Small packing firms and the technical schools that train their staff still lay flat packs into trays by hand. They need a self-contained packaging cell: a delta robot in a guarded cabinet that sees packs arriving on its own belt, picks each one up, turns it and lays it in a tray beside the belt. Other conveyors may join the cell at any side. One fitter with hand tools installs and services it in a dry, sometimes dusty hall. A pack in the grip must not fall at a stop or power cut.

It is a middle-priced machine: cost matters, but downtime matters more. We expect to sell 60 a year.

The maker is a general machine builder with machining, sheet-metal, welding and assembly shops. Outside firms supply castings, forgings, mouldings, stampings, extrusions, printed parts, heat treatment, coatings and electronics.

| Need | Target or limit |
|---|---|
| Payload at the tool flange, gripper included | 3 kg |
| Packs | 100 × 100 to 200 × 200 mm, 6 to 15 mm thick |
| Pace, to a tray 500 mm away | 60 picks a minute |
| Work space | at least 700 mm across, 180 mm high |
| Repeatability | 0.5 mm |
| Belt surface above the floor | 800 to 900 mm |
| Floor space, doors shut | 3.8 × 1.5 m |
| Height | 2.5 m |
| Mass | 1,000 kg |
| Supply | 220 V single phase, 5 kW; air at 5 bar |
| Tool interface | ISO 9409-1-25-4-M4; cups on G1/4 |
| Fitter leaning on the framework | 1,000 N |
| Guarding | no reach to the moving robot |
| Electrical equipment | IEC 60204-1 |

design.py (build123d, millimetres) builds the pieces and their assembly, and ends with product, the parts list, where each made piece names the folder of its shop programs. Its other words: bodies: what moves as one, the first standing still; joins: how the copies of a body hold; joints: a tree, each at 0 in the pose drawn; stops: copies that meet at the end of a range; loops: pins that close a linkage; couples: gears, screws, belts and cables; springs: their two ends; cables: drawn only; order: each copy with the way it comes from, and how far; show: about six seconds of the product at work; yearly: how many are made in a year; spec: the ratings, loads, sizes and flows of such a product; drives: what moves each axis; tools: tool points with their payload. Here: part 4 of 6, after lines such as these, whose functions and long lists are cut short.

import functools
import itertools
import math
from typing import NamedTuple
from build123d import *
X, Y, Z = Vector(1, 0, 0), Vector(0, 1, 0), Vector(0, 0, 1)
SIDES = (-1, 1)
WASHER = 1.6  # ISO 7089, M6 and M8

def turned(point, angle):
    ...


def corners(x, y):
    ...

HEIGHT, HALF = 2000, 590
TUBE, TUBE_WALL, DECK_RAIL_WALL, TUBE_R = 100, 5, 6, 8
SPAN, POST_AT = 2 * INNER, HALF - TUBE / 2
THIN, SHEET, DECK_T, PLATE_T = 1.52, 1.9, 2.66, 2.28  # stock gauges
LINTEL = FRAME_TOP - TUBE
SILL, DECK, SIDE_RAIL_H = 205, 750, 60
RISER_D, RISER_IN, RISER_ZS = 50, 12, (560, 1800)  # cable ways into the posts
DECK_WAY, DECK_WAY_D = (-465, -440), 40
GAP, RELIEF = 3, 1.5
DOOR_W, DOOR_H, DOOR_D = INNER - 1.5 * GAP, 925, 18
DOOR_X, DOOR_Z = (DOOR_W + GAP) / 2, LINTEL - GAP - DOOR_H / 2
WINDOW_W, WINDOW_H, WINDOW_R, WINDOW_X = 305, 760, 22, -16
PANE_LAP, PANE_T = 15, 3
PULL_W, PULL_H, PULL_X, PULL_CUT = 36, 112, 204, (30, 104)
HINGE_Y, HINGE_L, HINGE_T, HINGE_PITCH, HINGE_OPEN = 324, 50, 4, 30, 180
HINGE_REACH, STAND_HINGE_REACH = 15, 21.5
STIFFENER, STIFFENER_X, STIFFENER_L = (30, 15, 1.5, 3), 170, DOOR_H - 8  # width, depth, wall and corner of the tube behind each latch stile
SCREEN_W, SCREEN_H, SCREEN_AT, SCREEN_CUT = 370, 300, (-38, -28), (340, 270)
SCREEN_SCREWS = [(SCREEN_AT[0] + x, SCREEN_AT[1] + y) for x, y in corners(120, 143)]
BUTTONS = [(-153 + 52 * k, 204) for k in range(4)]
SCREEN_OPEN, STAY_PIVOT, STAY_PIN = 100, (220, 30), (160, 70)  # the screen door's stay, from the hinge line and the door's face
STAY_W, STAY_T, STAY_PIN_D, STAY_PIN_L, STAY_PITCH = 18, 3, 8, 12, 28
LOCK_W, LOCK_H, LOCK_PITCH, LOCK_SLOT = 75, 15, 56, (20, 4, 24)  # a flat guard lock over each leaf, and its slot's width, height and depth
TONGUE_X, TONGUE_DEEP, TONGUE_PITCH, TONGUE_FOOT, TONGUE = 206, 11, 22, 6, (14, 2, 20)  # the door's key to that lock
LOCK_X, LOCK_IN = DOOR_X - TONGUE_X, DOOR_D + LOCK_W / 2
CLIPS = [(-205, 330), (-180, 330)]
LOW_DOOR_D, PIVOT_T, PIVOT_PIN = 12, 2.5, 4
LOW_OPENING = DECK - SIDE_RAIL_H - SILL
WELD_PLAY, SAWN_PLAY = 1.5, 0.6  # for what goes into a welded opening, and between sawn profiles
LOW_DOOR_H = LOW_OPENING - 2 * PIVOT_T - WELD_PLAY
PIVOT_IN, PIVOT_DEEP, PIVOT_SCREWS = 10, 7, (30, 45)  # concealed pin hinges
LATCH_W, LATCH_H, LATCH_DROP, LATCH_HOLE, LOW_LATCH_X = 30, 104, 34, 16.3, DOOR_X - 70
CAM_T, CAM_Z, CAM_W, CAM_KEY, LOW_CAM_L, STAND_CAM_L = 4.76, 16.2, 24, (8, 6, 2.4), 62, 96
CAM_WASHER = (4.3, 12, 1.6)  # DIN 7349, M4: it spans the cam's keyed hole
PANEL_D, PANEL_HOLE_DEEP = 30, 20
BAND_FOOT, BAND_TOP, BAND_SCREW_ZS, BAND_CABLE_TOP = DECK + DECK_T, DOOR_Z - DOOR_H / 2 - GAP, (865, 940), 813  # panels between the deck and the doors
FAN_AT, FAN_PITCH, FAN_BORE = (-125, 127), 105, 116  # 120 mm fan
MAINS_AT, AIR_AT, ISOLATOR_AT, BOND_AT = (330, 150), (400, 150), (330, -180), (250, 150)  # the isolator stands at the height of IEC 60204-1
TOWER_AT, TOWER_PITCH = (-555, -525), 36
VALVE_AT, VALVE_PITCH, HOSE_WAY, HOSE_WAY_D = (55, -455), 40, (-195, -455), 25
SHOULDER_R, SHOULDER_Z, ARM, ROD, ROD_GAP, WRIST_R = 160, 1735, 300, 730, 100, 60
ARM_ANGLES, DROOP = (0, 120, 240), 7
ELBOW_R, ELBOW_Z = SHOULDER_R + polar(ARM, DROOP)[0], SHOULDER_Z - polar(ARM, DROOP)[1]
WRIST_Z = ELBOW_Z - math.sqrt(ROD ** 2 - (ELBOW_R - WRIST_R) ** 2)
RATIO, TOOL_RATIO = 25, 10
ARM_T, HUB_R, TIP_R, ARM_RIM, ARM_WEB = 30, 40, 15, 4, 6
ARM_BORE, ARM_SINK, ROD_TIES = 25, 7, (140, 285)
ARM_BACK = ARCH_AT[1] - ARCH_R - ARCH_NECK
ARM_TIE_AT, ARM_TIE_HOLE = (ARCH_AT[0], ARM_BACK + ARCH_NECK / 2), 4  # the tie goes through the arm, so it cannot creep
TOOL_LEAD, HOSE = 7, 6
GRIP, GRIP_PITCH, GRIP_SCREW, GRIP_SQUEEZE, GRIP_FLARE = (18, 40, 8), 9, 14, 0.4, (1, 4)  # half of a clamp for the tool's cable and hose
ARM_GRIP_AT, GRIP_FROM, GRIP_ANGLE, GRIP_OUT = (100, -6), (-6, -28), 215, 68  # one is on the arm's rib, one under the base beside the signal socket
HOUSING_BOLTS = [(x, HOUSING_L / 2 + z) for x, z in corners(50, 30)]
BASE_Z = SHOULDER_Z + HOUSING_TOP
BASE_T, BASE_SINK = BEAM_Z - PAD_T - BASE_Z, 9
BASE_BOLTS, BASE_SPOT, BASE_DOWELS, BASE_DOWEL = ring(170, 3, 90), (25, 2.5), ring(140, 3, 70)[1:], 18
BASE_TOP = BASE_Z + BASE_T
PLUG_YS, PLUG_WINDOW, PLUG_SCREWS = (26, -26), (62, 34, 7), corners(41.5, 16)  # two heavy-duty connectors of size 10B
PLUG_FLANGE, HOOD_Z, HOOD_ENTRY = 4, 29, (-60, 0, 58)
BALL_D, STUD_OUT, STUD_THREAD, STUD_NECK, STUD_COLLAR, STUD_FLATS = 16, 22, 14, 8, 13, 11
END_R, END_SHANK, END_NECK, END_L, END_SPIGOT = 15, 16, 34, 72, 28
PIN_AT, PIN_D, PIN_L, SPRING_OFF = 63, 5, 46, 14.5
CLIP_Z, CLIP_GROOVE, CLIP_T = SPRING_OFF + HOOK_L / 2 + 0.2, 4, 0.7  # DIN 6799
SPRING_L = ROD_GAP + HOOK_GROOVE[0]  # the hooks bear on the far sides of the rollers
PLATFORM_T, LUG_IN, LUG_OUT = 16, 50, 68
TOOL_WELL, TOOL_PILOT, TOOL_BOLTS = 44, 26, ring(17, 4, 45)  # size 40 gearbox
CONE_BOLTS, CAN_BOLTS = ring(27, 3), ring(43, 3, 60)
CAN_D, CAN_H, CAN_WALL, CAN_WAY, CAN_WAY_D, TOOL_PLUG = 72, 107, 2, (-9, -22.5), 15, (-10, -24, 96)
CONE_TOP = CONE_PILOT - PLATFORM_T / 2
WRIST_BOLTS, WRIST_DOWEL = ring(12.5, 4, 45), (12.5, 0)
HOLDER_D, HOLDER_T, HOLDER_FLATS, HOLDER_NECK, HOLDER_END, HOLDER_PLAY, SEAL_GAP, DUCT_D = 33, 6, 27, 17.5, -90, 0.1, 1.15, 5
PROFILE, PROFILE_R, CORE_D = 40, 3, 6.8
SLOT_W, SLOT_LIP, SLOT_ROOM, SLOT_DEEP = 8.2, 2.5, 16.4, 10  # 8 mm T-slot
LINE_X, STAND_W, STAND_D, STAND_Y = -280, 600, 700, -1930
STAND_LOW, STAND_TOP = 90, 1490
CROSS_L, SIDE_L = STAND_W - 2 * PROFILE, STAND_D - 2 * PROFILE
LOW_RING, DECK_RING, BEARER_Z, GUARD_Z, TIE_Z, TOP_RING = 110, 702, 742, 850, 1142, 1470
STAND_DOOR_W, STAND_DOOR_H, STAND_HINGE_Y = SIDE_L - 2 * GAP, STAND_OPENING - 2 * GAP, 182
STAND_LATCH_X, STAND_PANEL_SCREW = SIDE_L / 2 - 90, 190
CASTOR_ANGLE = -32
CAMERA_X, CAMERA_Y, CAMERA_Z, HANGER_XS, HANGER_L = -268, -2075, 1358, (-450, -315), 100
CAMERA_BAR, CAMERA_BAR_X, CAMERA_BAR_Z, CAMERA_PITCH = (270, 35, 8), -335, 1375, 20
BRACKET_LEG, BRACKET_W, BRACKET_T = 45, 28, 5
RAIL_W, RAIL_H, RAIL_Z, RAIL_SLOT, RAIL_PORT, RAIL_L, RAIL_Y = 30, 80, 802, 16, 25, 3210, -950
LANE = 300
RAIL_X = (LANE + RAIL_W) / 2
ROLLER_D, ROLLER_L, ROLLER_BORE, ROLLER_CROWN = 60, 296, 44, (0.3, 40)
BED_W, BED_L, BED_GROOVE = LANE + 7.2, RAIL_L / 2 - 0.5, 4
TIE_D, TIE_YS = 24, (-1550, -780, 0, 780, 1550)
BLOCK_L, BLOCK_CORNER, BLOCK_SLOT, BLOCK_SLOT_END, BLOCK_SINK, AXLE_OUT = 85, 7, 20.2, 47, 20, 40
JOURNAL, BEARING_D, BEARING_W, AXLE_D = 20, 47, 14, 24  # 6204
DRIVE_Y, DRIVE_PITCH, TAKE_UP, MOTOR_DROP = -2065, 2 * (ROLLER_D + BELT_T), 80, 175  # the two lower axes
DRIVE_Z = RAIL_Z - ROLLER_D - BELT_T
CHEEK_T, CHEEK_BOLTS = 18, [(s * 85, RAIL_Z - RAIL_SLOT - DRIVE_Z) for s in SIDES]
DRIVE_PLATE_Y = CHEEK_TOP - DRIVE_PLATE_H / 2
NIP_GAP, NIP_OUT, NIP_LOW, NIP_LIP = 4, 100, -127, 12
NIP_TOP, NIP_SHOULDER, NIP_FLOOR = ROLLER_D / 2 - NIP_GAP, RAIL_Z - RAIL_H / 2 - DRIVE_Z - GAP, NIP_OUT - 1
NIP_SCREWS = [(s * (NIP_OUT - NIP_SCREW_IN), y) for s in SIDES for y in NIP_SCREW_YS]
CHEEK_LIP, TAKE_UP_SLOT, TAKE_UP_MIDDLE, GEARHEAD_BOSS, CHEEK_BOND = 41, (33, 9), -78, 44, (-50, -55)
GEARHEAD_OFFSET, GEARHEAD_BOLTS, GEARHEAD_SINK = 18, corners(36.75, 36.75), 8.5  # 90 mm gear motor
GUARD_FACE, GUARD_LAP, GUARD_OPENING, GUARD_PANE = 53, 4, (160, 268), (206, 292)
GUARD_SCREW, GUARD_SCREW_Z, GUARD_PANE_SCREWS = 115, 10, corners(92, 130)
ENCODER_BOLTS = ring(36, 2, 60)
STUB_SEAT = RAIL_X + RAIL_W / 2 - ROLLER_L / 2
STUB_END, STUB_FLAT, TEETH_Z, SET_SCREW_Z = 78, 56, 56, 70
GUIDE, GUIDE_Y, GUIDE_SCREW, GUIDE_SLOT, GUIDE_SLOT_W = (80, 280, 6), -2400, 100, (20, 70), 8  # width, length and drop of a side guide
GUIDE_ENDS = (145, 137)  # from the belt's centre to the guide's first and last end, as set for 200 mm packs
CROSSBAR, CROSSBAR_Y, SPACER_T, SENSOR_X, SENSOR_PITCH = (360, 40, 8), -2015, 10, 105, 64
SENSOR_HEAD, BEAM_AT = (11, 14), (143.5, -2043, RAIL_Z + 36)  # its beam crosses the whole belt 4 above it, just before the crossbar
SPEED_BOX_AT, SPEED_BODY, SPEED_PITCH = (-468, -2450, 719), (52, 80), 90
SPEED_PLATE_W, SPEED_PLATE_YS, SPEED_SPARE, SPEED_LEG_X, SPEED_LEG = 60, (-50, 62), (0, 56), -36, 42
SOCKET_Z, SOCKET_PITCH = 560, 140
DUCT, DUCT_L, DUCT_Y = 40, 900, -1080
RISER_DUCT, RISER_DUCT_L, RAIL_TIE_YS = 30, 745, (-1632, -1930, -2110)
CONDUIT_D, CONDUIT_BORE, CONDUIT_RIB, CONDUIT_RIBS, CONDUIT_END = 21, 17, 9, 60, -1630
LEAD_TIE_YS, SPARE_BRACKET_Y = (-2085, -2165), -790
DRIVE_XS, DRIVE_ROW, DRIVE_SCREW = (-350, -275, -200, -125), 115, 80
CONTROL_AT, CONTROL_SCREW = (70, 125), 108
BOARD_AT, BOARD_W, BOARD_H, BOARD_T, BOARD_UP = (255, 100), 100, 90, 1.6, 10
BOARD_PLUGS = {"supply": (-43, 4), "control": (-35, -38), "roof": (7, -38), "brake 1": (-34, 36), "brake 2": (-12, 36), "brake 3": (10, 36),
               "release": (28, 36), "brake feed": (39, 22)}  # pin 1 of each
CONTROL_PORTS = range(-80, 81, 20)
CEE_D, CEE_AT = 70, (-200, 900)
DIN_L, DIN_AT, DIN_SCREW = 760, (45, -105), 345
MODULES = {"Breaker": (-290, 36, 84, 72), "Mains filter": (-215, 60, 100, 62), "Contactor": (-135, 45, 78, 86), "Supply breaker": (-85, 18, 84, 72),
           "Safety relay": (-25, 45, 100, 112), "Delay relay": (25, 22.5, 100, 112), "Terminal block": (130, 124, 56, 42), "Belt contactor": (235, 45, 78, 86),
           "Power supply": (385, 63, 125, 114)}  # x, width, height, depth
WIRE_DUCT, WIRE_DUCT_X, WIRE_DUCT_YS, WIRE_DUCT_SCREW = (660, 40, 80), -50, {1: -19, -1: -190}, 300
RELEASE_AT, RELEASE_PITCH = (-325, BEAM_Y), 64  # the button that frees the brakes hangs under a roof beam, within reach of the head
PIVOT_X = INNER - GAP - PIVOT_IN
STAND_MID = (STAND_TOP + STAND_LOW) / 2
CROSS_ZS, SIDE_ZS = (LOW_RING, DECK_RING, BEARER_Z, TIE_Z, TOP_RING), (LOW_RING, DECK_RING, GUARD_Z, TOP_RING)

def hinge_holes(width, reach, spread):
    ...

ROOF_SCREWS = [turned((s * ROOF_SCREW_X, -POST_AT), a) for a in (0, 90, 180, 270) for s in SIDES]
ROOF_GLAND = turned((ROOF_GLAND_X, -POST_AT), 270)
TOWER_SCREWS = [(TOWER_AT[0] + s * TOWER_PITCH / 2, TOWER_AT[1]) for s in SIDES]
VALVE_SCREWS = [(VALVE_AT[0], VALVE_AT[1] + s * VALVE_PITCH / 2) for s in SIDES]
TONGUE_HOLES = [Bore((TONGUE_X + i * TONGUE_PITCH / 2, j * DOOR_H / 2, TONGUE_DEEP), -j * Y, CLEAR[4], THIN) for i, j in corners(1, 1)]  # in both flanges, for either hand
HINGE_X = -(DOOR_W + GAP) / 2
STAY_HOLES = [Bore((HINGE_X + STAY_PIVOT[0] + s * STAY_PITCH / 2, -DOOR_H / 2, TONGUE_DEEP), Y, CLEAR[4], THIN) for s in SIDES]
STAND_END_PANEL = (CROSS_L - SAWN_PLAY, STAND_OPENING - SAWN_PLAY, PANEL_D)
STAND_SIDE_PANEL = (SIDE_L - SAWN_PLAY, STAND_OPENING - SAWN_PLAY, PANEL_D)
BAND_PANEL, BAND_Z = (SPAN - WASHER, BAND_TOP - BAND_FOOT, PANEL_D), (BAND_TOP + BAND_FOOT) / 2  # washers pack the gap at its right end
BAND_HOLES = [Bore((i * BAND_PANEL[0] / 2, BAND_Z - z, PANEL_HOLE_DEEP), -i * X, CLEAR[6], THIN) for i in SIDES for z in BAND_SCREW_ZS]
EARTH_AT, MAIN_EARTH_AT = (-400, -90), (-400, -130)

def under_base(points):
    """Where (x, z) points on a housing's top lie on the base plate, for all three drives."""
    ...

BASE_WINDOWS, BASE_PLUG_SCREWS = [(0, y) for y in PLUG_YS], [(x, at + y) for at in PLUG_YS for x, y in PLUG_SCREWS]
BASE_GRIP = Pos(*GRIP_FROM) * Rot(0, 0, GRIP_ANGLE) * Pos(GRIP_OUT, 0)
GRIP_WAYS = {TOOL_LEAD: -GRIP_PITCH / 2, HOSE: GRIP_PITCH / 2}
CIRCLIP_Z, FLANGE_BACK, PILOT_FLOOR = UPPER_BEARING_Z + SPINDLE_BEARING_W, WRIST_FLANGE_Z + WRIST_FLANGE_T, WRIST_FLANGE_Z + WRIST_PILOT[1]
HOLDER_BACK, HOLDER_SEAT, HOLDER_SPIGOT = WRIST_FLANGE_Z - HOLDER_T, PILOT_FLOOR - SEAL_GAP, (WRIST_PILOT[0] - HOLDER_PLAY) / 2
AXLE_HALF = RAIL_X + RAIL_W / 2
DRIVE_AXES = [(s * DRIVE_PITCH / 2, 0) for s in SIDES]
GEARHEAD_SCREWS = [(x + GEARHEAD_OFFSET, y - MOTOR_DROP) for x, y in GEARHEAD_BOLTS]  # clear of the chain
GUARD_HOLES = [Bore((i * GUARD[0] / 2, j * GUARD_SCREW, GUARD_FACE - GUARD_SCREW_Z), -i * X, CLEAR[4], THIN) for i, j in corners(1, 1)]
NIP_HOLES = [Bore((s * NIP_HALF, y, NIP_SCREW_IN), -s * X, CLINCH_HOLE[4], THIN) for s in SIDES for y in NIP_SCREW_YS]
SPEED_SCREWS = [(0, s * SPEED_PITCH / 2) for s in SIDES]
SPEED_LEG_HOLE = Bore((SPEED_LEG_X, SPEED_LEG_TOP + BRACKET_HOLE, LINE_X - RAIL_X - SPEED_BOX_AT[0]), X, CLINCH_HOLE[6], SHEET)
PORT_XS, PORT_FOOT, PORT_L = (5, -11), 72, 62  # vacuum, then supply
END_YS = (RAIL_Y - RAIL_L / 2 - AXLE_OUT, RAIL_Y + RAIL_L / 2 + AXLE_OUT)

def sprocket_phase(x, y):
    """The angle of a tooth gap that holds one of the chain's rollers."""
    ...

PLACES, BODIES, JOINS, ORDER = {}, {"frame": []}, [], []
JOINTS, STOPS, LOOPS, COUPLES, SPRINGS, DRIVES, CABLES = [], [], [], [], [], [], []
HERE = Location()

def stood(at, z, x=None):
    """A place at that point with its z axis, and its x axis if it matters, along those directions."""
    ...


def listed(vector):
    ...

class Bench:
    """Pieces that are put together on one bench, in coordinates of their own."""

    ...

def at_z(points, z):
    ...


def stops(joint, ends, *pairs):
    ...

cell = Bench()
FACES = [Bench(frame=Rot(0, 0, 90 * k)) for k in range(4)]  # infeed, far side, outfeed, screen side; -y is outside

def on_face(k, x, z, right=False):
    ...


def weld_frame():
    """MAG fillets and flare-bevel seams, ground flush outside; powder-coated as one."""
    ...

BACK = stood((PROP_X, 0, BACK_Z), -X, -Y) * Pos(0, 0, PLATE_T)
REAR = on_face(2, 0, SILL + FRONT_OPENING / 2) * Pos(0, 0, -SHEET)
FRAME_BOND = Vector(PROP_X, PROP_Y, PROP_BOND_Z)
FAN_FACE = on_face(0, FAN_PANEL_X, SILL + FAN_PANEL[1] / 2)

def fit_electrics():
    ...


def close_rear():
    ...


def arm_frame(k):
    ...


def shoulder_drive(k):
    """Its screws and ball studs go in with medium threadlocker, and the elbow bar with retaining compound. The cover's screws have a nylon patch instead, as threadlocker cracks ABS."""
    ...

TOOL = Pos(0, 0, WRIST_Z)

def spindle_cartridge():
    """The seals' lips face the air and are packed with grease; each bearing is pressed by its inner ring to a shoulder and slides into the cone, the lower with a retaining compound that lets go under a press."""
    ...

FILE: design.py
def tool_head():
    """Its screws and ball studs go in with medium threadlocker, and the cup's fitting with a locking thread sealant."""
    head = Bench("tool head", TOOL, "platform")
    head.put("Platform")
    for a in ARM_ANGLES:
        for s in SIDES:
            out = Vector(*polar(1, a + s * 90))
            head.put("Ball stud", stood((*turned((WRIST_R, s * ROD_GAP / 2), a), 0), out, Z), out, 20)
    _, output, motor, rotor = head.step([head.copy("Tool gearbox"), head.copy("Tool gearbox output", body="tool"), head.copy("Tool motor"), head.copy("Tool motor rotor", body="tool rotor")], Z)
    head.each("Screw M4x12", at_z(TOOL_BOLTS, CONE_TOP), -Z)
    head.fit(spindle_cartridge(), -Z, 30)
    head.each("Screw M4x25", at_z(CONE_BOLTS, PLATFORM_T / 2), Z)
    holder = Bench("cup holder", TOOL, "tool")
    adapter = holder.put("Cup holder")
    holder.each("Dowel 4x10", at_z([WRIST_DOWEL], HOLDER_BACK + 1), Z, press=[adapter])
    holder.put("Spindle O ring", Pos(0, 0, PILOT_FLOOR - SEAL_GAP / 2), Z, 10)
    head.fit(holder, -Z, 20)
    head.each("Screw M4x12", at_z(WRIST_BOLTS, HOLDER_BACK), -Z, body="tool")
    head.step([head.copy("Cup fitting", body="tool"), head.copy("Suction cup", body="tool")], -Z, 20)
    head.tie("Motor tie", Pos(0, 0, TOOL_PLUG[2] + 6), [motor])
    head.put("Tool can", Pos(0, 0, PLATFORM_T / 2), Z, CAN_H + 10)
    head.each("Screw M3x10", at_z(CAN_BOLTS, PLATFORM_T / 2 + 3), Z)
    head.put("Can grommet", stood((*CAN_WAY, PLATFORM_T / 2 + CAN_H), -Z), Z, 10)
    head.hinge("tool", "platform", "tool", (0, 0, 0), Z, range=[-360, 360])
    head.hinge("tool motor", "platform", "tool rotor", (0, 0, 0), Z)
    COUPLES.append({"follows": "tool motor", "drive": "tool", "ratio": TOOL_RATIO, "between": [rotor, output], "unit": True})
    # 0.32 N m rated at 3000 rpm, through 10:1 at 95%; the drive keeps the peak to what the gearbox bears
    DRIVES.append({"joint": "tool", "by": [motor, rotor], "rated": 3, "peak": 8, "speed": 3000 * 6 / TOOL_RATIO})
    return head


DOWN_ROD = Vector(WRIST_R - ELBOW_R, 0, WRIST_Z - ELBOW_Z).normalized()
OFF_ROD = Y.cross(DOWN_ROD)
# "turn" is how far a rod rocks across its studs before a rod end meets a collar; the work takes 33 of it. About the studs it swings freely, and its springs keep it from twisting.
BALL_RANGE = {"tilt": [-75, 75], "lean": [-75, 75], "turn": [-52, 52]}
SPREAD = BALL_D / 2 + 0.5  # how far a rod is drawn aside to pass its ball


def rod_name(k, s):
    return f"rod {k + 1}{'ab'[s > 0]}"


def forearm(k, s):
    """A carbon rod with its two ends, bonded with epoxy in a jig that keeps them in line; the pins go in with retaining compound."""
    body = rod_name(k, s)
    unit = Bench(body, Rot(0, 0, ARM_ANGLES[k]), body)
    elbow, wrist = Vector(ELBOW_R, s * ROD_GAP / 2, ELBOW_Z), Vector(WRIST_R, s * ROD_GAP / 2, WRIST_Z)
    shaft = unit.put("Carbon rod", stood(elbow + DOWN_ROD * END_L, DOWN_ROD))
    for ball, along in ((elbow, DOWN_ROD), (wrist, -DOWN_ROD)):
        place = stood(ball, s * Y, along)
        end = unit.put("Rod end", place, -along, glue=[shaft])
        unit.put("Ball cup", place, -s * Y, 25, press=[end])
        pin = ball + along * PIN_AT
        unit.put("Spring pin", stood(pin, OFF_ROD), OFF_ROD, glue=[end])
        for out in (-OFF_ROD, OFF_ROD):
            unit.put("Hook roller", stood(pin + out * SPRING_OFF, out), out, 20)
            unit.put("E clip", stood(pin + out * CLIP_Z, out, -s * Y), s * Y, 10)
    joint = {"type": "ball", "axis": unit.way(OFF_ROD), "range": BALL_RANGE}
    JOINTS.append({"name": body.replace("rod", "elbow"), "on": f"arm {k + 1}", "moves": body, "at": unit.point(elbow), **joint})
    if (k, s) == (0, -1):
        JOINTS.append({"name": "wrist", "on": body, "moves": "platform", "at": unit.point(wrist), **joint})
    else:
        LOOPS.append({"between": [body, "platform"], "type": "ball", "at": unit.point(wrist), "axis": unit.way(DOWN_ROD)})
    return unit


def hang_pair(k):
    """A two-jaw jig in one hand closes both rods on the elbow's balls, while the other hooks their four springs; then the pair hangs by itself."""
    side = Bench(frame=Rot(0, 0, ARM_ANGLES[k]), body=rod_name(k, -1))
    for s in SIDES:
        side.fit(forearm(k, s), s * Y, 30, [Z * -200])
    for ball, along in ((Vector(ELBOW_R, 0, ELBOW_Z), DOWN_ROD), (Vector(WRIST_R, 0, WRIST_Z), -DOWN_ROD)):
        for s in SIDES:
            middle = ball + along * PIN_AT + OFF_ROD * s * SPRING_OFF
            spring = side.put("Rod spring", stood(middle - Y * SPRING_L / 2, Y), s * OFF_ROD, 15, then=[along * 250])
            SPRINGS.append({"copy": spring, "from": [rod_name(k, -1), side.point(middle - Y * SPRING_L / 2)], "to": [rod_name(k, 1), side.point(middle + Y * SPRING_L / 2)]})
    return {name: side.way(Y * s * SPREAD) for s in SIDES for name in BODIES[rod_name(k, s)] if not name.startswith("Rod spring")}


PLUG_KINDS = ("Power", "Signal")
GRIPS = {"frame": Pos(0, 0, BASE_Z - GRIP[2]) * BASE_GRIP, "arm 3": arm_frame(2) * Pos(*ARM_GRIP_AT, -ARM_T / 2 - GRIP[2])}  # z points at what each is screwed to


def grip_leads(bench):
    """The shoulder's loop of cable and hose hangs between these two clamps, so that neither pulls on the socket's contacts."""
    for body, place in GRIPS.items():
        out = place.position - (place * Pos(Z)).position
        for turn in (180, 0):
            bench.put("Cable grip", place * Rot(0, turn, 0), out, 20, body)
        bench.each("Screw M4x25", [(place * Pos(0, s * GRIP_SCREW, -GRIP[2])).position for s in SIDES], out, body=body)


def hang_robot():
    """The drives are wired to the base's sockets and tested on the bench, after their covers go on; in the cell two plugs connect the robot."""
    base = Bench("robot")
    plate = base.put("Robot base", Pos(0, 0, BASE_Z))
    base.each("Dowel 8x30", at_z(BASE_DOWELS, BASE_TOP - BASE_DOWEL), Z, press=[plate])
    for kind, y in zip(PLUG_KINDS, PLUG_YS):
        base.put(f"{kind} socket", Pos(0, y, BASE_TOP), Z)
    base.each("Screw M4x12", at_z(BASE_PLUG_SCREWS, BASE_TOP + PLUG_FLANGE), Z)
    for k in range(3):
        base.fit(shoulder_drive(k), -Z, 30)
    base.each("Screw M8x40", at_z(under_base(HOUSING_BOLTS), BASE_TOP - BASE_SINK), Z)
    grip_leads(base)
    cell.fit(base, -Z, 400, [X * 1200])
    cell.each("Washer M12", at_z(BASE_BOLTS, BASE_Z + BASE_SPOT[1]), -Z, 500)
    cell.each("Screw M12x45", at_z(BASE_BOLTS, BASE_Z), -Z, 500)
    for kind, y in zip(PLUG_KINDS, PLUG_YS):
        cell.put(f"{kind} plug", Pos(0, y, BASE_TOP), Z, 200)
    spread = {**hang_pair(0), **hang_pair(1), **hang_pair(2)}
    cell.fit(tool_head(), -Z, 200, aside=spread)  # one hand holds the head, the other springs each pair open over its balls


STAND = Pos(LINE_X, STAND_Y, 0)
STAND_X, STAND_END = (STAND_W - PROFILE) / 2, (STAND_D - PROFILE) / 2
RISER_X = LINE_X + (RISER_DUCT - STAND_W) / 2


def slot_rail(unit, piece, middle, along, length, across=Z):
    """A rail with a screw in each end, whose head slides in the slot that it meets."""
    name = unit.put(piece, stood(middle, along, across), along)
    for s in SIDES:
        unit.each("Button screw M8x20", [Vector(middle) + along * s * (length / 2 + SLOT_LIP)], s * along)
    return name


def lower_rails(stand, z):
    """Slides the rails of one level down the posts' slots."""
    for s in SIDES:
        for piece, levels, middle, along, length in (("Cross rail", CROSS_ZS, (0, s * STAND_END, z), X, CROSS_L), ("Side rail", SIDE_ZS, (s * STAND_X, 0, z), Y, SIDE_L)):
            if z in levels and (z, piece) != (TOP_RING, "Side rail"):
                unit = Bench(f"{piece.lower()} {z} {'ab'[s > 0]}", STAND)
                slot_rail(unit, piece, middle, along, length)
                stand.fit(unit, Z, STAND_TOP - z + PROFILE)


def build_stand():
    stand = Bench("stand", STAND)
    for x, y in corners(STAND_X, STAND_END):
        stand.put("Stand post", Pos(x, y, STAND_MID), Z)
    for z in (LOW_RING, DECK_RING, BEARER_Z, GUARD_Z):
        lower_rails(stand, z)
    for x, y in corners(STAND_X, STAND_END):
        stand.step([stand.copy("Castor " + part, Pos(x, y, STAND_LOW) * Rot(0, 0, CASTOR_ANGLE)) for part in ("stem", "body", "wheel", "pad", "dial")], -Z, 20)
    z = (LOW_RING + DECK_RING) / 2
    for piece, size, out, reach in (("Stand end panel", STAND_END_PANEL, -Y, STAND_D / 2), ("Stand end panel", STAND_END_PANEL, Y, STAND_D / 2), ("Stand side panel", STAND_SIDE_PANEL, X, STAND_W / 2)):
        across = Z.cross(out)
        seats = {s: [out * (reach - PANEL_HOLE_DEEP) + across * s * (size[0] + SAWN_PLAY) / 2 + Z * (z + j * STAND_PANEL_SCREW) for j in SIDES] for s in SIDES}
        for s in SIDES:
            stand.nuts(5, seats[s], -s * across, Z)
        stand.put(piece, stood(out * reach + Z * z, -out, across), out)
        for s in SIDES:
            stand.each("Button screw M5x10", [p - across * s * (THIN + SAWN_PLAY / 2) for p in seats[s]], -s * across, then=[out * -80])
    cell.fit(stand, -Y, 100)


def idler(name, place, piece):
    unit = Bench(name, place)
    shaft, seat = unit.put(piece), ROLLER_L / 2 - BEARING_W
    roller = unit.put("Roller", HERE, Z, 2 * AXLE_HALF, name)
    for s in SIDES:
        unit.bearing(stood((0, 0, s * seat), s * Z), s * Z, ("frame", shaft), (name, roller))
    JOINTS.append({"name": name, "type": "hinge", "on": "frame", "moves": name, "at": unit.point(0, 0, 0), "axis": listed(X)})
    COUPLES.append({"follows": name, "drive": "driven roller 1", "between": [roller, DRIVEN_ROLLER], "belt": "Belt-1", "crossed": True})
    return unit


NEAR = stood((LINE_X - AXLE_HALF, DRIVE_Y, DRIVE_Z), -X, -Y)
FAR = stood((LINE_X + AXLE_HALF, DRIVE_Y, DRIVE_Z), X, Y)
ACROSS = NEAR.inverse() * FAR
DRIVEN_ROLLER = "Roller-1"


def centre_drive():
    """Two chain-driven rollers and a take-up roller between side plates; the set screws go in with threadlocker."""
    unit = Bench("centre drive", NEAR)
    near_plate = unit.put("Drive plate")
    turns = [Pos(x, y) * Rot(0, 0, sprocket_phase(x, y)) for x, y in DRIVE_AXES]
    for k, (turn, (x, y)) in enumerate(zip(turns, DRIVE_AXES)):
        body = f"driven roller {k + 1}"
        shaft = Bench(body, NEAR, body)
        roller = shaft.put("Roller", Pos(x, y, -AXLE_HALF))
        near_stub = shaft.put("Stub shaft", turn * Pos(0, 0, -STUB_SEAT), Z, press=[roller])
        far_stub = shaft.put("Stub shaft", ACROSS * Pos(-x, y, -STUB_SEAT), -Z, press=[roller])
        unit.bearing(Pos(x, y), -Z, (body, near_stub), ("frame", near_plate), 20)
        shaft.bearing(ACROSS * Pos(-x, y), -Z, (body, far_stub), ("frame", None))
        unit.fit(shaft, -Z, 60)
        unit.hinge(body, "frame", body, (x, y, 0), -Z)
    unit.fit(idler("take-up roller", NEAR * Pos(0, -TAKE_UP, -AXLE_HALF), "Take up axle"), -Z)
    unit.put("Bearing plate", ACROSS, -Z, 60)
    for s in SIDES:
        seat = Vector(0, -TAKE_UP, s * (AXLE_HALF + CHEEK_T) - AXLE_HALF)
        unit.each("Washer M8", [seat], s * Z)
        unit.each("Button screw M8x30", [seat + Z * s * WASHER], s * Z)
    turns.append(Pos(0, -MOTOR_DROP) * Rot(0, 0, sprocket_phase(0, -MOTOR_DROP)))
    motor = unit.step([unit.copy("Gear motor", Pos(0, -MOTOR_DROP) * Rot(0, 0, 90)), unit.copy("Gear motor shaft", turns[2], "belt motor")], -Z, 55)
    unit.each("Washer M6", at_z(GEARHEAD_SCREWS, CHEEK_T - GEARHEAD_SINK), Z, 20)
    unit.each("Screw M6x25", at_z(GEARHEAD_SCREWS, CHEEK_T - GEARHEAD_SINK + WASHER), Z)
    wheels = []
    for turn, piece, body in zip(turns, ("Roller sprocket", "Roller sprocket", "Motor sprocket"), ("driven roller 1", "driven roller 2", "belt motor")):
        wheels.append(unit.put(piece, turn * Pos(0, 0, TEETH_Z - STUB_SEAT), Z, 30, body))
        flat = (JOURNAL if piece == "Roller sprocket" else 15) / 2 - 1
        seat = turn * Pos(flat + 10, 0, SET_SCREW_Z - STUB_SEAT)
        unit.each("Set screw M6x10", [seat.position], (turn * Pos(X)).position - turn.position, body=body)
    unit.step([unit.copy("Chain", Pos(0, 0, TEETH_Z - STUB_SEAT))], in_place="threaded")
    wheel = ACROSS * Pos(DRIVE_PITCH / 2, 0, CHEEK_T)
    unit.step([unit.copy("Belt encoder", wheel), unit.copy("Belt encoder hub", wheel, "driven roller 1")], -Z)
    unit.each("Button screw M4x10", [(wheel * Pos(x, y, 2)).position for x, y in ENCODER_BOLTS], -Z)
    unit.each("Set screw M6x10", [(wheel * Pos(JOURNAL / 2 + 9, 0, SET_SCREW_Z - STUB_SEAT - CHEEK_T)).position], -X, body="driven roller 1")
    unit.earth((ACROSS * Pos(*CHEEK_BOND, CHEEK_T)).position, -Z, "Button screw M4x10")
    unit.hinge("belt", "frame", "belt motor", (0, -MOTOR_DROP, 0), -Z)
    COUPLES.extend({"follows": f"driven roller {k + 1}", "drive": "belt", "between": [wheels[k], wheels[2]], "belt": "Chain-1"} for k in range(2))
    # 120 W at 1350 rpm through 12.5:1 at 66%: 108 rpm, 0.35 m/s on the belt
    DRIVES.append({"joint": "belt", "by": motor, "rated": 7, "peak": 9, "speed": 648})
    return unit


RAIL_TOP, RAIL_FOOT = RAIL_Z + RAIL_H / 2, RAIL_Z - RAIL_H / 2
NEAR_RAIL = LINE_X - RAIL_X

def lay_conveyor():
    drive, line = centre_drive(), Bench("conveyor")
    line.put("Conveyor rail", stood((NEAR_RAIL, RAIL_Y, RAIL_Z), -Y, X))
    for k, y in enumerate(TIE_YS):
        tie = Bench(f"tie {k + 1}")
        slot_rail(tie, "Tie rod", (LINE_X, RAIL_Y + y, RAIL_Z + RAIL_SLOT), X, LANE)
        line.fit(tie, Y, RAIL_L / 2 - y + 30)
    line.put("Conveyor rail", stood((LINE_X + RAIL_X, RAIL_Y, RAIL_Z), Y, -X), Y, RAIL_L + 10)
    for s in SIDES:
        line.put("Slider bed", Pos(LINE_X, RAIL_Y + s * RAIL_L / 4, RAIL_Z + ROLLER_D / 2 - SHEET), s * Y, BED_L + 10)
    for s, y, name in zip(SIDES, END_YS, ("infeed roller", "outfeed roller")):
        end = idler(name, stood((LINE_X, y, RAIL_Z), s * X, s * Y), "End axle")
        for j in SIDES:
            end.put("End block", Pos(-AXLE_OUT, 0, j * RAIL_X), j * Z)
        seat = BLOCK_L - BLOCK_SINK
        end.each("Screw M6x35", [(seat - AXLE_OUT, 0, j * RAIL_X) for j in SIDES], X)
        line.fit(end, s * Y)
        line.each("Screw M6x80", [(LINE_X + x, y + s * (seat - AXLE_OUT), RAIL_Z + z) for x, z in corners(RAIL_X, RAIL_PORT)], s * Y)
    seats = {s: [Vector(LINE_X + s * AXLE_HALF, DRIVE_Y + y, DRIVE_Z + z) for y, z in CHEEK_BOLTS] for s in SIDES}
    for s in SIDES:
        line.nuts(6, seats[s], s * X, Y)
    line.fit(drive, -Z, 100)
    for s in SIDES:
        line.each("Screw M6x25", [p + X * s * CHEEK_T for p in seats[s]], s * X)
    line.step([line.copy("Belt", stood((LINE_X, 0, 0), X, Y))], in_place="threaded")
    for s in SIDES:
        nip = Bench(f"nip guard {'ab'[s > 0]}", stood((LINE_X, DRIVE_Y + s * NIP_OUT, DRIVE_Z), -s * Y, s * X))
        sheet = nip.put("Nip guard")
        for b in NIP_HOLES:
            nip.each("Clinch nut M4", [Vector(b.at) + b.along * THIN], b.along, press=[sheet])
        line.fit(nip, s * Y, NIP_FLOOR + 10)
    for s, plate in zip(SIDES, (NEAR, FAR)):
        line.each("Screw M4x25", [(plate * Pos(x, y, CHEEK_T)).position for x, y in NIP_SCREWS], s * X)
    guard = Bench("chain guard", NEAR * stood((0, DRIVE_PLATE_Y, GUARD_FACE), -Z, X))
    pan = guard.put("Chain guard")
    guard.each("Clinch nut M4", at_z(GUARD_PANE_SCREWS, THIN), Z, press=[pan])
    guard.put("Guard window", Pos(0, 0, -PANE_T), -Z)
    guard.each("Button screw M4x8", at_z(GUARD_PANE_SCREWS, -PANE_T), -Z)
    line.fit(guard, -X, GUARD_FACE + 10)
    for b in GUARD_HOLES:
        line.each("Button screw M4x10", [guard.point(b.at)], -Vector(guard.way(b.along)))
    cell.fit(line, Z, 310, [Y * -3000])
    for s in SIDES:
        for j in SIDES:
            cell.bracket((LINE_X + s * RAIL_X, j * HALF, RAIL_FOOT), -Z, j * Y, Y)
            cell.bracket((LINE_X + s * AXLE_HALF, STAND_Y + j * STAND_END, RAIL_FOOT), Z, s * X, X, Y)


SPEED_BOX = stood(SPEED_BOX_AT, X, -Y)
SOCKET = stood((LINE_X + STAND_W / 2, STAND_Y + STAND_END, SOCKET_Z), X, Y)
PLUG = Pos(LINE_X + STAND_X, STAND_Y - STAND_END + PROFILE / 2 + 10, 935) * Rot(0, 180, 0)  # tied up at the post for transport; at work it goes into the belt socket
SENSOR = Pos(LINE_X + SENSOR_X, CROSSBAR_Y, RAIL_TOP + SPACER_T + CROSSBAR[2])


def dress_conveyor():
    box = Bench("speed controller", SPEED_BOX)
    plate = box.put("Speed bracket")
    box.each("Clinch nut M6", [Vector(SPEED_LEG_HOLE.at) + X * SHEET], X, press=[plate])
    box.step([box.copy(piece) for piece in ("Speed controller", "Speed dial", "Speed terminals")], -Z, 100)
    box.each("Button screw M4x10", at_z(SPEED_SCREWS, -3), -Z)
    box.each("Nut M4", at_z(SPEED_SCREWS, SHEET), Z, 60)
    cell.fit(box, -X, 120)
    cell.bracket((NEAR_RAIL, SPEED_BOX_AT[1] - SPEED_LEG_X, RAIL_FOOT), -Z, Y, Y)
    seat = Vector(NEAR_RAIL, SPARE_BRACKET_Y - 24, RAIL_FOOT)  # a spare bracket, for a tunnel guard
    cell.nuts(6, [seat], -Z, Y)
    cell.put("Corner bracket", stood((NEAR_RAIL, SPARE_BRACKET_Y, RAIL_FOOT), -Z, -Y), -Z, 20)
    cell.each("Screw M6x12", [seat - Z * BRACKET_T], -Z)
    socket, lugs = Bench(frame=SOCKET), [(0, s * SOCKET_PITCH / 2) for s in SIDES]
    socket.nuts(5, at_z(lugs, 0), Z, Y)
    socket.put("Belt socket", HERE, Z)
    socket.each("Button screw M5x10", at_z(lugs, 3), Z)
    lean = math.degrees(math.atan2(GUIDE_ENDS[0] - GUIDE_ENDS[1], GUIDE[1]))
    for s in SIDES:
        holds = [Vector(LINE_X + s * RAIL_X, GUIDE_Y + j * GUIDE_SCREW, RAIL_TOP) for j in SIDES]
        cell.nuts(6, holds, Z, Y)
        cell.put("Side guide", Pos(LINE_X + s * sum(GUIDE_ENDS) / 2, GUIDE_Y, RAIL_TOP) * Rot(0, 0, 90 - 90 * s + s * lean), Z)
        cell.each("Washer M6", [p + Z * THIN for p in holds], Z, 20)
        cell.each("Screw M6x12", [p + Z * (THIN + WASHER) for p in holds], Z)
    cell.put("Reflector", Pos(LINE_X - LANE / 2 + 0.25, *BEAM_AT[1:]), X, 10, then=[Z * 40], glue=["Conveyor rail-1"])
    seats = [(LINE_X + s * RAIL_X, CROSSBAR_Y) for s in SIDES]
    cell.nuts(6, at_z(seats, RAIL_TOP), Z, Y)
    for x, y in seats:
        cell.put("Crossbar spacer", Pos(x, y, RAIL_TOP), Z)
    cell.put("Crossbar", Pos(LINE_X, CROSSBAR_Y, RAIL_TOP + SPACER_T), Z)
    cell.each("Screw M6x25", at_z(seats, SENSOR.position.Z), Z)
    cell.step([cell.copy(piece, SENSOR) for piece in ("Trigger sensor", "Sensor head")], Z)
    cell.each("Button screw M4x10", [SENSOR.position + Vector(s * SENSOR_PITCH / 2, 0, 3) for s in SIDES], Z)
    cell.put("Cable duct", stood((LINE_X - AXLE_HALF - DUCT / 2, DUCT_Y, RAIL_Z), Y, X), -X, glue=["Conveyor rail-1"])  # mounting tape
    cell.put("Slotted duct", Pos(RISER_X, STAND_Y + (STAND_D + RISER_DUCT) / 2, STAND_TOP - RISER_DUCT_L), -X, glue=["Stand post-2"])


def hang_camera():
    stand, top = Bench(frame=STAND), Bench("top rails", STAND)
    lower_rails(stand, TIE_Z)
    lower_rails(stand, TOP_RING)
    slot_rail(top, "Top side rail", (-STAND_X, 0, TOP_RING), Y, SIDE_L, X)
    beam = Bench("camera beam", STAND)
    slot_rail(beam, "Cross rail", (0, CAMERA_Y - STAND_Y, TOP_RING), X, CROSS_L)
    top.fit(beam, -Y, SIDE_L / 2)
    other = Bench("far top rail", STAND)
    slot_rail(other, "Top side rail", (STAND_X, 0, TOP_RING), Y, SIDE_L, X)
    top.fit(other, Y, SIDE_L / 2)
    stand.fit(top, Z, 60)
    under, face = TOP_RING - PROFILE / 2, CAMERA_Y + PROFILE / 2
    for x, s in zip(HANGER_XS, (1, -1)):
        cell.put("Hanger", Pos(x, CAMERA_Y, under - HANGER_L / 2), -Z)
        cell.bracket((x + s * PROFILE / 2, CAMERA_Y, under), -Z, s * X, X, Z)
    cell.nuts(6, [(x, face, CAMERA_BAR_Z) for x in HANGER_XS], Y, Z)
    eye = Bench("camera")
    eye.put("Camera bar", stood((CAMERA_BAR_X, face, CAMERA_BAR_Z), Y, X))
    eye.put("Camera", Pos(CAMERA_X, CAMERA_Y, CAMERA_Z), -Y)
    eye.each("Screw M4x12", [(CAMERA_X + s * CAMERA_PITCH / 2, face + CAMERA_BAR[2], CAMERA_BAR_Z) for s in SIDES], Y)
    eye.put("Lens", Pos(CAMERA_X, CAMERA_Y, CAMERA_Z), -Z)
    cell.fit(eye, Y, 80)
    cell.each("Screw M6x16", [(x, face + CAMERA_BAR[2], CAMERA_BAR_Z) for x in HANGER_XS], Y)


def tie_up():
    plug, elbow = cell.put("Mains plug", PLUG, Y), Vector(ELBOW_R, ROD_GAP / 2, ELBOW_Z)
    cell.tie("Plug tie", PLUG * Pos(0, -10 - PROFILE / 2, 39), ["Stand post-3", plug])
    cell.tie("Arm tie", arm_frame(2) * stood((*ARM_TIE_AT, 0), X, Y), ["Upper arm-3"], "arm 3")
    conduit = cell.put("Conduit", stood((RISER_X, CONDUIT_END, STAND_TOP + CONDUIT_D / 2), -Y), Z)
    for y in RAIL_TIE_YS:
        cell.tie("Rail tie", stood((LINE_X - STAND_X, y, TOP_RING), -Y, X), ["Top side rail-1", conduit])
    for y in LEAD_TIE_YS:
        cell.tie("Lead tie", stood((LINE_X + STAND_X, y, GUARD_Z), -Y, Z), ["Side rail-6"])
    for down in ROD_TIES:
        cell.tie("Rod tie", Rot(0, 0, ARM_ANGLES[2]) * stood(elbow + DOWN_ROD * down, DOWN_ROD, Y), ["Carbon rod-6"], "rod 3b")


def fit_roof():
    roof = Bench("roof", Pos(0, 0, HEIGHT))
    sheet = roof.put("Roof sheet", Pos(0, 0, -SHEET))
    roof.each("Clinch nut M4", at_z(VALVE_SCREWS, -SHEET), -Z, press=[sheet])
    roof.step([roof.copy(piece, Pos(*TOWER_AT)) for piece in ("Tower foot", "Tower lens")], Z)
    valve = Pos(*VALVE_AT)
    roof.step([*[roof.copy(piece, valve) for piece in ("Ejector", "Valve coil", "Vacuum switch")], *[roof.copy("Ejector port", valve * Pos(x, 0)) for x in PORT_XS]], Z)
    roof.each("Button screw M4x6", at_z(TOWER_SCREWS, -SHEET), -Z)
    roof.each("Button screw M4x10", at_z(VALVE_SCREWS, 4), Z)
    roof.put("Roof grommet", Pos(*HOSE_WAY, -SHEET), Z, 10)
    cell.fit(roof, Z)
    cell.each("Button screw M5x10", at_z(ROOF_SCREWS, HEIGHT), Z)
    cell.each("Roof gland", at_z([ROOF_GLAND], HEIGHT), Z)


def close_band():
    """Panels between the deck and the doors; their screws go in from inside, before the doors hang."""
    for k, piece in enumerate(("Infeed band panel", "Band panel", "Outfeed band panel", "Band panel")):
        unit = Bench(frame=on_face(k, -WASHER / 2, BAND_Z))
        unit.put(piece, HERE, -Y, 150, then=[Z * -300])
        unit.step([unit.copy("Washer M6", stood((BAND_PANEL[0] / 2, BAND_Z - z, PANEL_HOLE_DEEP), X)) for z in BAND_SCREW_ZS], -Z, 40)
        for b in BAND_HOLES:
            unit.each("Button screw M5x10", [Vector(b.at) + b.along * THIN], b.along, then=[Z * 60, Y * -200, Z * -400])


def hinged(door, sheet, width, reach, spread, kind):
    """Screws two hinges to a door. Gives the hinge line, one of the door's screws, and where the frame's screws go."""
    pin, holes = -(width + GAP) / 2, hinge_holes(width, reach, spread)
    door.each("Clinch nut M5", at_z(holes, THIN), Z, press=[sheet])
    for s in SIDES:
        door.step([door.copy(f"{kind} fixed leaf", Pos(pin, s * spread), "frame"), door.copy(f"{kind} moving leaf", Pos(pin, s * spread))], -Z)
    screws = door.each("Sunk screw M5x10", at_z(holes, -HINGE_T), -Z)
    return (pin, 0, -HINGE_T), screws[0], [(2 * pin - x, y) for x, y in holes]


def latched(door, x, down=1):
    at, body = Pos(x, -down * LATCH_DROP) * Rot(0, 0, 90 - 90 * down), door.body + " latch"
    door.step([door.copy("Latch case", at), door.copy("Latch lever", at, body)], -Z)
    door.each("Lock nut M16", [at.position + Z * THIN], Z, 25)
    door.each("Button screw M4x6", [(x, down * LATCH_DROP, THIN)], Z)
    door.hinge(body, door.body, body, at.position, down * Z, range=[0, 90], holds_by="hand")  # a detent and a lock inside it keep it shut
    return body, at.position


def fit_cam(door, cam, body, at, room):
    """The cam goes on from inside once its door hangs; its screw has threadlocker."""
    inside = Bench(frame=door.frame, body=body)
    inside.put(cam, Pos(at + Z * CAM_Z), Z, CAM_KEY[2] + 0.1, then=[X * -25, Z * room])
    inside.each("Heavy washer M4", [at + Z * (CAM_Z + CAM_T)], Z, room)
    inside.each("Screw M4x12", [at + Z * (CAM_Z + CAM_T + CAM_WASHER[2])], Z, room)


SCREEN_DOOR = on_face(3, -DOOR_X, DOOR_Z)
STAY_AT, STAY_WAY = Vector(HINGE_X + STAY_PIVOT[0], THIN - DOOR_H / 2, STAY_PIVOT[1]), Vector(STAY_PIN[0] - STAY_PIVOT[0], 0, STAY_PIN[1] - STAY_PIVOT[1]).normalized()


def hook_stay(door):
    """A shoulder screw goes up through the stay's slot into the top rail."""
    seat = Vector(HINGE_X + STAY_PIN[0], -DOOR_H / 2 - GAP, STAY_PIN[1])
    pin = Bench(frame=door.frame).put("Stay pin", stood(seat, Y), Y, 30, then=[Z * 150])
    door.hinge("stay", door.body, "stay", STAY_AT, Y)
    LOOPS.append({"between": ["stay", "frame"], "type": "slot", "at": door.point(seat + Y * (STAY_PIN_L - STAY_T)), "axis": door.way(Y), "along": door.way(STAY_WAY)})
    return "Stay arm-1", pin


def hang_doors():
    """The band below the doors is closed by then; other conveyors get their tunnels where the cell is installed."""
    for k, face in enumerate(FACES):
        locks = {s: face.put("Door lock", Pos(s * LOCK_X, LOCK_IN - HALF, LINTEL - LOCK_H), -Z) for s in SIDES}
        face.each("Screw M4x20", [(x + dx, LOCK_IN - HALF, LINTEL - LOCK_H) for x, dx in corners(LOCK_X, LOCK_PITCH / 2)], -Z)
        for s in SIDES:
            screen = (k, s) == (3, -1)
            name = "screen door" if screen else f"door {k + 1}{'ab'[s > 0]}"
            door = Bench(name, on_face(k, s * DOOR_X, DOOR_Z, s > 0), name)
            sheet = door.put("Screen door" if screen else "Window door")
            door.put("Door stiffener", stood((STIFFENER_X, 0, THIN + STIFFENER[1] / 2), Y, X), Z, weld=[sheet])
            door.put("Door tongue", stood((TONGUE_X, s * (DOOR_H / 2 - THIN), TONGUE_DEEP), s * Y, -s * X), Z)
            door.each("Button screw M4x8", [b.at for b in TONGUE_HOLES if b.along.Y == -s], s * Y)
            pin, screw, seats = hinged(door, sheet, DOOR_W, HINGE_REACH, HINGE_Y, "Hinge")
            door.put("Pull", Pos(PULL_X, 0), -Z, snap=[sheet])
            if screen:
                door.put("Touch screen", Pos(*SCREEN_AT), -Z)
                door.each("Button screw M4x8", at_z(SCREEN_SCREWS, THIN), Z)
                for piece, at in zip(("Stop button", "Reset button", "Start button", "Halt button"), BUTTONS):
                    door.put(piece, Pos(*at), -Z, 55)
                door.each("Ring nut M22", at_z(BUTTONS, THIN), Z, 55)
                for at in CLIPS:
                    door.put("Cable clip", Pos(*at, THIN), Z, glue=[sheet])
                door.step([door.copy("Stay foot", stood(STAY_AT, -Y, X)), door.copy("Stay arm", stood(STAY_AT, -Y, STAY_WAY), "stay")], Z)
                door.each("Button screw M4x6", [b.at for b in STAY_HOLES], -Y)
            else:
                door.put("Pane", Pos(WINDOW_X, 0, THIN), Z, glue=[sheet])  # acrylic foam tape
            face.fit(door, -Y, *((25, [Vector(-STAY_WAY.X, -STAY_WAY.Z) * 400]) if screen else (60,)))
            facing = Bench(frame=door.frame).each("Sunk screw M5x10", at_z(seats, -HINGE_T), -Z)[0]
            swing = SCREEN_OPEN if screen else HINGE_OPEN
            door.hinge(name, "frame", name, pin, Y, range=[0, swing], holds_by="hand")  # shut, it is held by its lock
            stops(name, (0, swing), (sheet, locks[s]), hook_stay(door) if screen else (screw, facing))  # the hinge's leaves meet flush with these screws


def hang_lower_doors():
    face, reach = FACES[3], (GAP + PIVOT_IN + TUBE_R, TUBE_R - PIVOT_DEEP)
    swing = round(90 + math.degrees(math.atan2(reach[1], reach[0]) + math.acos((PIVOT_DEEP + TUBE_R) / math.hypot(*reach))), 1)  # its face meets the post's corner
    for s, piece, post in zip(SIDES, ("Lower door", "Right lower door"), ("Post-3", "Front post-1")):
        name = f"lower door {'ab'[s > 0]}"
        door = Bench(name, on_face(3, s * DOOR_X, SILL + PIVOT_T + LOW_DOOR_H / 2, s > 0), name)
        sheet = door.put(piece)
        latch, spindle = latched(door, LOW_LATCH_X, -s)
        seats = ((SILL, 1), (SILL + LOW_OPENING, -1))
        for z, up in seats:
            door.put("Pivot plate", door.frame.inverse() * face.frame * stood((s * PIVOT_X, -HALF, z), up * Z, up * X), -up * s * Y, 15, "frame")
        face.fit(door, s * X, 0.5, [Y * -80])
        for z, up in seats:
            face.each("Button screw M4x8", [(s * PIVOT_X, deep - HALF, z + up * PIVOT_T) for deep in PIVOT_SCREWS], up * Z, 80, then=[X * s * -100, Y * 100])
        fit_cam(door, "Door cam", latch, spindle, 120)
        door.hinge(name, "frame", name, (PIVOT_IN - DOOR_W / 2, 0, PIVOT_DEEP), Y, range=[0, swing], holds_by="hand", after={latch: 90})
        stops(name, (0, swing), (sheet, "Mullion-1"), (sheet, post))
    door = Bench("stand door", stood((LINE_X - STAND_W / 2, STAND_Y, (LOW_RING + DECK_RING) / 2), X, -Y), "stand door")
    sheet, fixed = door.put("Stand door"), Bench(frame=door.frame)
    pin, screw, seats = hinged(door, sheet, STAND_DOOR_W, STAND_HINGE_REACH, STAND_HINGE_Y, "Stand hinge")
    latch, spindle = latched(door, STAND_LATCH_X)
    seat = Vector(LINE_X - STAND_X, STAND_Y - SIDE_L / 4, DECK_RING - PROFILE / 2)
    cell.nuts(5, [seat], -Z, Y)
    bumper = cell.each("Door stop", [seat], -Z)[0]
    cell.each("Screw M5x16", [seat - Z * 9], -Z)
    fixed.nuts(5, at_z(seats, 0), -Z, Y)
    cell.fit(door, -X, 60)
    facing = fixed.each("Sunk screw M5x10", at_z(seats, -HINGE_T), -Z)[0]
    fit_cam(door, "Stand cam", latch, spindle, 40)
    door.hinge(door.body, "frame", door.body, pin, Y, range=[0, HINGE_OPEN], holds_by="hand", after={latch: 90})
    stops(door.body, (0, HINGE_OPEN), (sheet, bumper), (screw, facing))  # the hinge's leaves meet flush with these screws


weld_frame()
fit_electrics()
build_stand()
lay_conveyor()
dress_conveyor()
hang_camera()
hang_robot()
tie_up()
fit_roof()
close_band()
hang_doors()
hang_lower_doors()
close_rear()


# ================================================================ cables and hoses
GREY, RUBBER, ORANGE, EARTH = "grey plastic", "black rubber", "orange plastic", "green plastic"
BEND = 4.5  # diameters


def laid(d, points, body="frame"):
    """Straight runs between the points, with round corners."""
    points = [Vector(p) for p in points]
    ways = [b - a for a, b in zip(points, points[1:])]
    through = [(points[0], ways[0])]
    for k, (p, u, v) in enumerate(zip(points[1:], ways, ways[1:])):
        room = min(u.length * (0.49 if k else 0.97), v.length * (0.49 if k < len(ways) - 2 else 0.97))
        cut = min(BEND * d * math.tan(math.radians(u.get_angle(v)) / 2), room)
        through += [(p - u.normalized() * cut, u), (p + v.normalized() * cut, v)] * (cut > 0.5)
    return [[body, listed(p), listed(way.normalized())] for p, way in through + [(points[-1], ways[-1])]]


def hung(before, points, after):
    """A free run through (body, point) pairs, from the end of one straight run to the start of the next."""
    places = [Vector(before[-1][1]), *[Vector(p) for _, p in points], Vector(after[0][1])]
    ways = [((b - a).normalized() + (c - b).normalized()).normalized() for a, b, c in zip(places, places[1:], places[2:])]
    return before + [[body, listed(p), listed(way)] for (body, p), way in zip(points, ways)] + after


def end(point, way, body="frame"):
    return [[body, listed(point), listed(Vector(way).normalized())]]


def fixed(*points):
    return [("frame", p) for p in points]


def cable(d, through, finish=RUBBER):
    CABLES.append({"d": d, "finish": finish, "through": through})


def strand(trunk, offset):
    """One cable's place in a loom that follows the trunk."""
    trunk, offset = [Vector(p) for p in trunk], Vector(offset)
    ways, points = [(b - a).normalized() for a, b in zip(trunk, trunk[1:])], [trunk[0] + offset]
    for p, u, v in zip(trunk[1:], ways, ways[1:]):
        shift = offset.dot(v) / (1 + u.dot(v))
        points.append(p + offset - u * shift)
        offset = offset - (u + v) * shift
    return points + [trunk[-1] + offset]


def within(frame, *points):
    return [(frame * Pos(p)).position for p in points]


def terminal(name, side, place=0):
    x, _, height, depth = MODULES[name]
    return [(x + place, DIN_AT[1] + side * (height / 2 - 7), depth - 14)]


def socket(k, name):
    x, y, z = {"mains": (-14, 35, 178), "motor": (-14, -45, 178), "brake": (-14, -22, 178), "encoder": (12, -45, 176), "bus in": (12, 0, 176), "bus out": (12, 40, 176),
               "STO in": (15.5, 64, 176), "STO out": (8.5, 64, 176)}[name]
    return [(DRIVE_XS[k] + x, DRIVE_ROW + y, z)]


def port(k):
    return [(CONTROL_AT[0] + CONTROL_PORTS[k], CONTROL_AT[1] - 81, 60)]


def header(name):
    return [(BOARD_AT[0] + BOARD_PLUGS[name][0] + 2, BOARD_AT[1] + BOARD_PLUGS[name][1], BOARD_UP - PLATE_T + BOARD_T)]


def off_back(start, rise):
    """From a terminal straight out to that height over the back plate."""
    return within(BACK, *start, (*start[-1][:2], rise))


def lead(d, a, b, rise, finish=GREY):
    cable(d, laid(d, off_back(a, rise) + off_back(b, rise)[::-1]), finish)


LANES = {side: itertools.product(range(9, WIRE_DUCT[2], 8), range(-14, 15, 7)) for side in WIRE_DUCT_YS}


def into_duct(d, start, lane, toward):
    """From a terminal out, over the duct's wall and down into a lane; toward is the way that it runs on."""
    (x, y, z), (along, height) = start[-1], lane
    top, down = max(z + 3.2 * d, WIRE_DUCT[2] + 2 * d) + abs(y - along) / 8, min(x + toward * math.sqrt(max((7 * d) ** 2 - (y - along) ** 2, 0)), WIRE_DUCT_X + WIRE_DUCT[0] / 2 - d)
    return within(BACK, *start, (x, y, top), (down, along, top), (down, along, height))


def next_lane(start):
    side = 1 if start[-1][1] > DIN_AT[1] else -1
    height, across = next(LANES[side])
    return WIRE_DUCT_YS[side] + across, height


def ducted(d, a, b, finish=GREY):
    lane, toward = next_lane(a), math.copysign(1, b[-1][0] - a[-1][0])
    cable(d, laid(d, into_duct(d, a, lane, toward) + into_duct(d, b, lane, -toward)[::-1]), finish)


def duct_end(d, start, toward):
    """Along a duct and out at its end, and from there along the cabinet's wall."""
    lane, out = next_lane(start), WIRE_DUCT_X + toward * (WIRE_DUCT[0] / 2 + 35)
    return into_duct(d, start, lane, toward) + within(BACK, (out, *lane), (out, lane[0], lane[1] + 200))


STRIP = "Terminal block"
RISER = RISER_IN - POST_AT
HOOD_LEVEL = BASE_TOP + HOOD_ENTRY[2]
MAIN_LOOM = [(RISER, 410, RISER_ZS[0]), (RISER, 550, RISER_ZS[0]), (RISER, 550, RISER_ZS[1]), (RISER, 425, RISER_ZS[1]), (-420, 425, RISER_ZS[1]),
             (-420, 300, 1846), (-420, 0, 1846), (-320, 0, HOOD_LEVEL), (-220, 0, HOOD_LEVEL)]
SIGNAL_LOOM = [(-400, -420, RISER_ZS[0]), (-400, RISER, RISER_ZS[0]), (-545, RISER, RISER_ZS[0]), (-545, RISER, RISER_ZS[1]), (-430, RISER, RISER_ZS[1]), (-430, -465, RISER_ZS[1])]
DUCT_X = LINE_X - AXLE_HALF - 13
LINE_LOOM = [(DUCT_X, DUCT_Y - DUCT_L / 2, RAIL_Z), (DUCT_X, DECK_WAY[1], RAIL_Z), (DUCT_X, DECK_WAY[1], 640)]


def hood(k, y, z):
    """Into the gland of the power plug (0) or the signal plug (1), so far off its middle."""
    return [(HOOD_ENTRY[0] - x, PLUG_YS[k] + y, HOOD_LEVEL + z) for x in (40, 0)]


def under_socket(k, x, y, z):
    return [(x, PLUG_YS[k] + y, BASE_TOP - 10), (x, PLUG_YS[k] + y, z)]


def wire_cabinet():
    (x, y), top = MAINS_AT, ISOLATOR_AT[1]
    flex = [(*CEE_AT, CEE_D / 2), (CEE_AT[0] - 80, CEE_AT[1], CEE_D / 2), (CEE_AT[0] - 80, 760, CEE_D / 2), *within(REAR, (x, y + 240, -110), (x, y, -110))]
    cable(12, laid(12, flex + within(REAR, (x, y, 140), (x, top, 140), (x, top, 80))))
    cable(4, laid(4, within(REAR, (BOND_AT[0] - 4.5, BOND_AT[1], SHEET + 1.5), (BOND_AT[0] - 4.5, BOND_AT[1], 110)) + off_back([(EARTH_AT[0] - 4.5, EARTH_AT[1], 1)], 120)[::-1]), EARTH)
    cable(5, laid(5, within(REAR, (x - 24, top + 16, 66), (x - 70, top + 16, 66)) + off_back([(MAIN_EARTH_AT[0], MAIN_EARTH_AT[1] + 4.5, 1)], 175)[::-1]), EARTH)
    cable(5, laid(5, off_back([(EARTH_AT[0], EARTH_AT[1] + 4.5, 1)], 50) + [FRAME_BOND + Vector(-52, 0, -4.5), FRAME_BOND + Vector(-1, 0, -4.5)]), EARTH)
    cable(9, laid(9, within(REAR, (x - 24, top - 10, 66), (x - 84, top - 10, 66)) + off_back(terminal("Breaker", 1), 200)[::-1]), GREY)
    lead(9, terminal("Breaker", -1), terminal("Mains filter", -1, -10), 105)
    lead(9, terminal("Mains filter", 1, 10), terminal("Contactor", 1, -5), 115)
    lead(9, terminal("Mains filter", 1, -10), terminal("Supply breaker", 1), 135)
    ducted(7.5, terminal("Supply breaker", -1), terminal("Power supply", -1, 10))
    ducted(9, terminal("Contactor", -1, 5), terminal(STRIP, -1, -25))
    ducted(4, terminal(STRIP, -1, -15), [(EARTH_AT[0] + 4.5, EARTH_AT[1], 1)], EARTH)
    ducted(7.5, terminal("Power supply", 1, -10), terminal(STRIP, 1, 25))
    ducted(5, terminal("Safety relay", -1, -5), terminal(STRIP, -1, 5))
    lead(7.5, terminal(STRIP, -1, 25), terminal("Belt contactor", -1, 5), 115)
    lead(5, terminal("Safety relay", -1, 5), terminal("Delay relay", -1), 135)
    ducted(5, terminal("Safety relay", 1, -5), terminal("Belt contactor", 1, 5))  # coil and mirror contact
    ducted(5, terminal("Delay relay", 1), terminal("Contactor", 1, 5))
    ducted(5, terminal("Delay relay", 1), socket(3, "STO in"))
    ducted(5, terminal("Delay relay", 1), header("brake feed"))
    lead(5, terminal("Safety relay", 1, 5), port(8), 140)
    lead(5, terminal(STRIP, 1, 15), port(7), 105)
    ducted(5, terminal(STRIP, 1, 25), header("supply"))
    ducted(5, port(6), header("control"))
    ducted(5, port(0), socket(3, "bus in"))
    for k in range(4):
        ducted(7.5, terminal(STRIP, 1, 10 * k - 25), socket(k, "mains"))
    for k in range(3):
        lead(5, socket(k + 1, "bus out"), socket(k, "bus in"), 203)
        lead(5, socket(k + 1, "STO out"), socket(k, "STO in"), 200)
        ducted(4, header(f"brake {k + 1}"), socket(k, "brake"))
    cable(4, laid(4, duct_end(4, terminal(STRIP, -1, 15), 1) + within(FAN_FACE, (FAN_AT[0] + 100, FAN_AT[1], 120), (FAN_AT[0] + 100, FAN_AT[1], 30), (FAN_AT[0] + 60, FAN_AT[1], 30))), GREY)
    release = [(-405, RELEASE_AT[1] + 80, 1846), (-390, RELEASE_AT[1] + 16, 1846), (RELEASE_AT[0] - 24, RELEASE_AT[1] + 16, 1846)]
    cable(5, laid(5, duct_end(5, header("release"), -1) + strand(MAIN_LOOM[:7], (-13.5, 0, -9))[:6] + release), GREY)


def from_signal_socket(d):
    """Down from the signal socket to the line of the base clamp's groove for that diameter."""
    return within(GRIPS["frame"], *[(-GRIP_OUT, GRIP_WAYS[d], z) for z in (BASE_T + GRIP[2] - 10, 0)])

def along_arm(d, start):
    """From a socket through the base's clamp, in a loop past the shoulder's axis to the clamp on arm 3, over the arm's back, in a loop round its elbow and down its rod."""
    side, arm, elbow = Rot(0, 0, ARM_ANGLES[2]), arm_frame(2), Vector(ELBOW_R, ROD_GAP / 2, ELBOW_Z)
    y, gap, (x, middle), reach = GRIP_WAYS[d], 8 * (d == HOSE), ARM_GRIP_AT, GRIP[0] / 2 + 3
    under = laid(d, start + within(GRIPS["frame"], (reach, y, 0)))
    loop = fixed(*within(GRIPS["frame"], (reach + 31, y, -12))) + [("arm 3", p) for p in within(arm, (-17, y - 6, y - 34), (18, y + 21, -25))]
    held = laid(d, within(GRIPS["arm 3"], (-reach, y, 0), (reach, y, 0)), "arm 3")
    rise = [("arm 3", p) for p in within(arm, (x + 55, middle - 20 + y, -28), (x + 85, ARM_BACK - 12 + y, -13 - y))]
    tied = laid(d, within(arm, *[(ARM_TIE_AT[0] + s * 5, ARM_BACK - d / 2 - 0.2, -y) for s in SIDES]), "arm 3")
    on_rod = within(side, *[elbow + DOWN_ROD * down + Y * out - OFF_ROD * (off + gap) for down, out, off in ((45, 24, 32), (ROD_TIES[0] - 5, 12, -4), (ROD_TIES[1] + 5, 12, -4))])
    bight = [("arm 3", p) for p in within(arm, (290 + gap, -36 - gap, 42), (335 + gap, -12, 76))] + [("rod 3b", p) for p in on_rod[:2]]
    return hung(hung(hung(under, loop, held), rise, tied), bight, end(on_rod[2], on_rod[2] - on_rod[1], "rod 3b"))
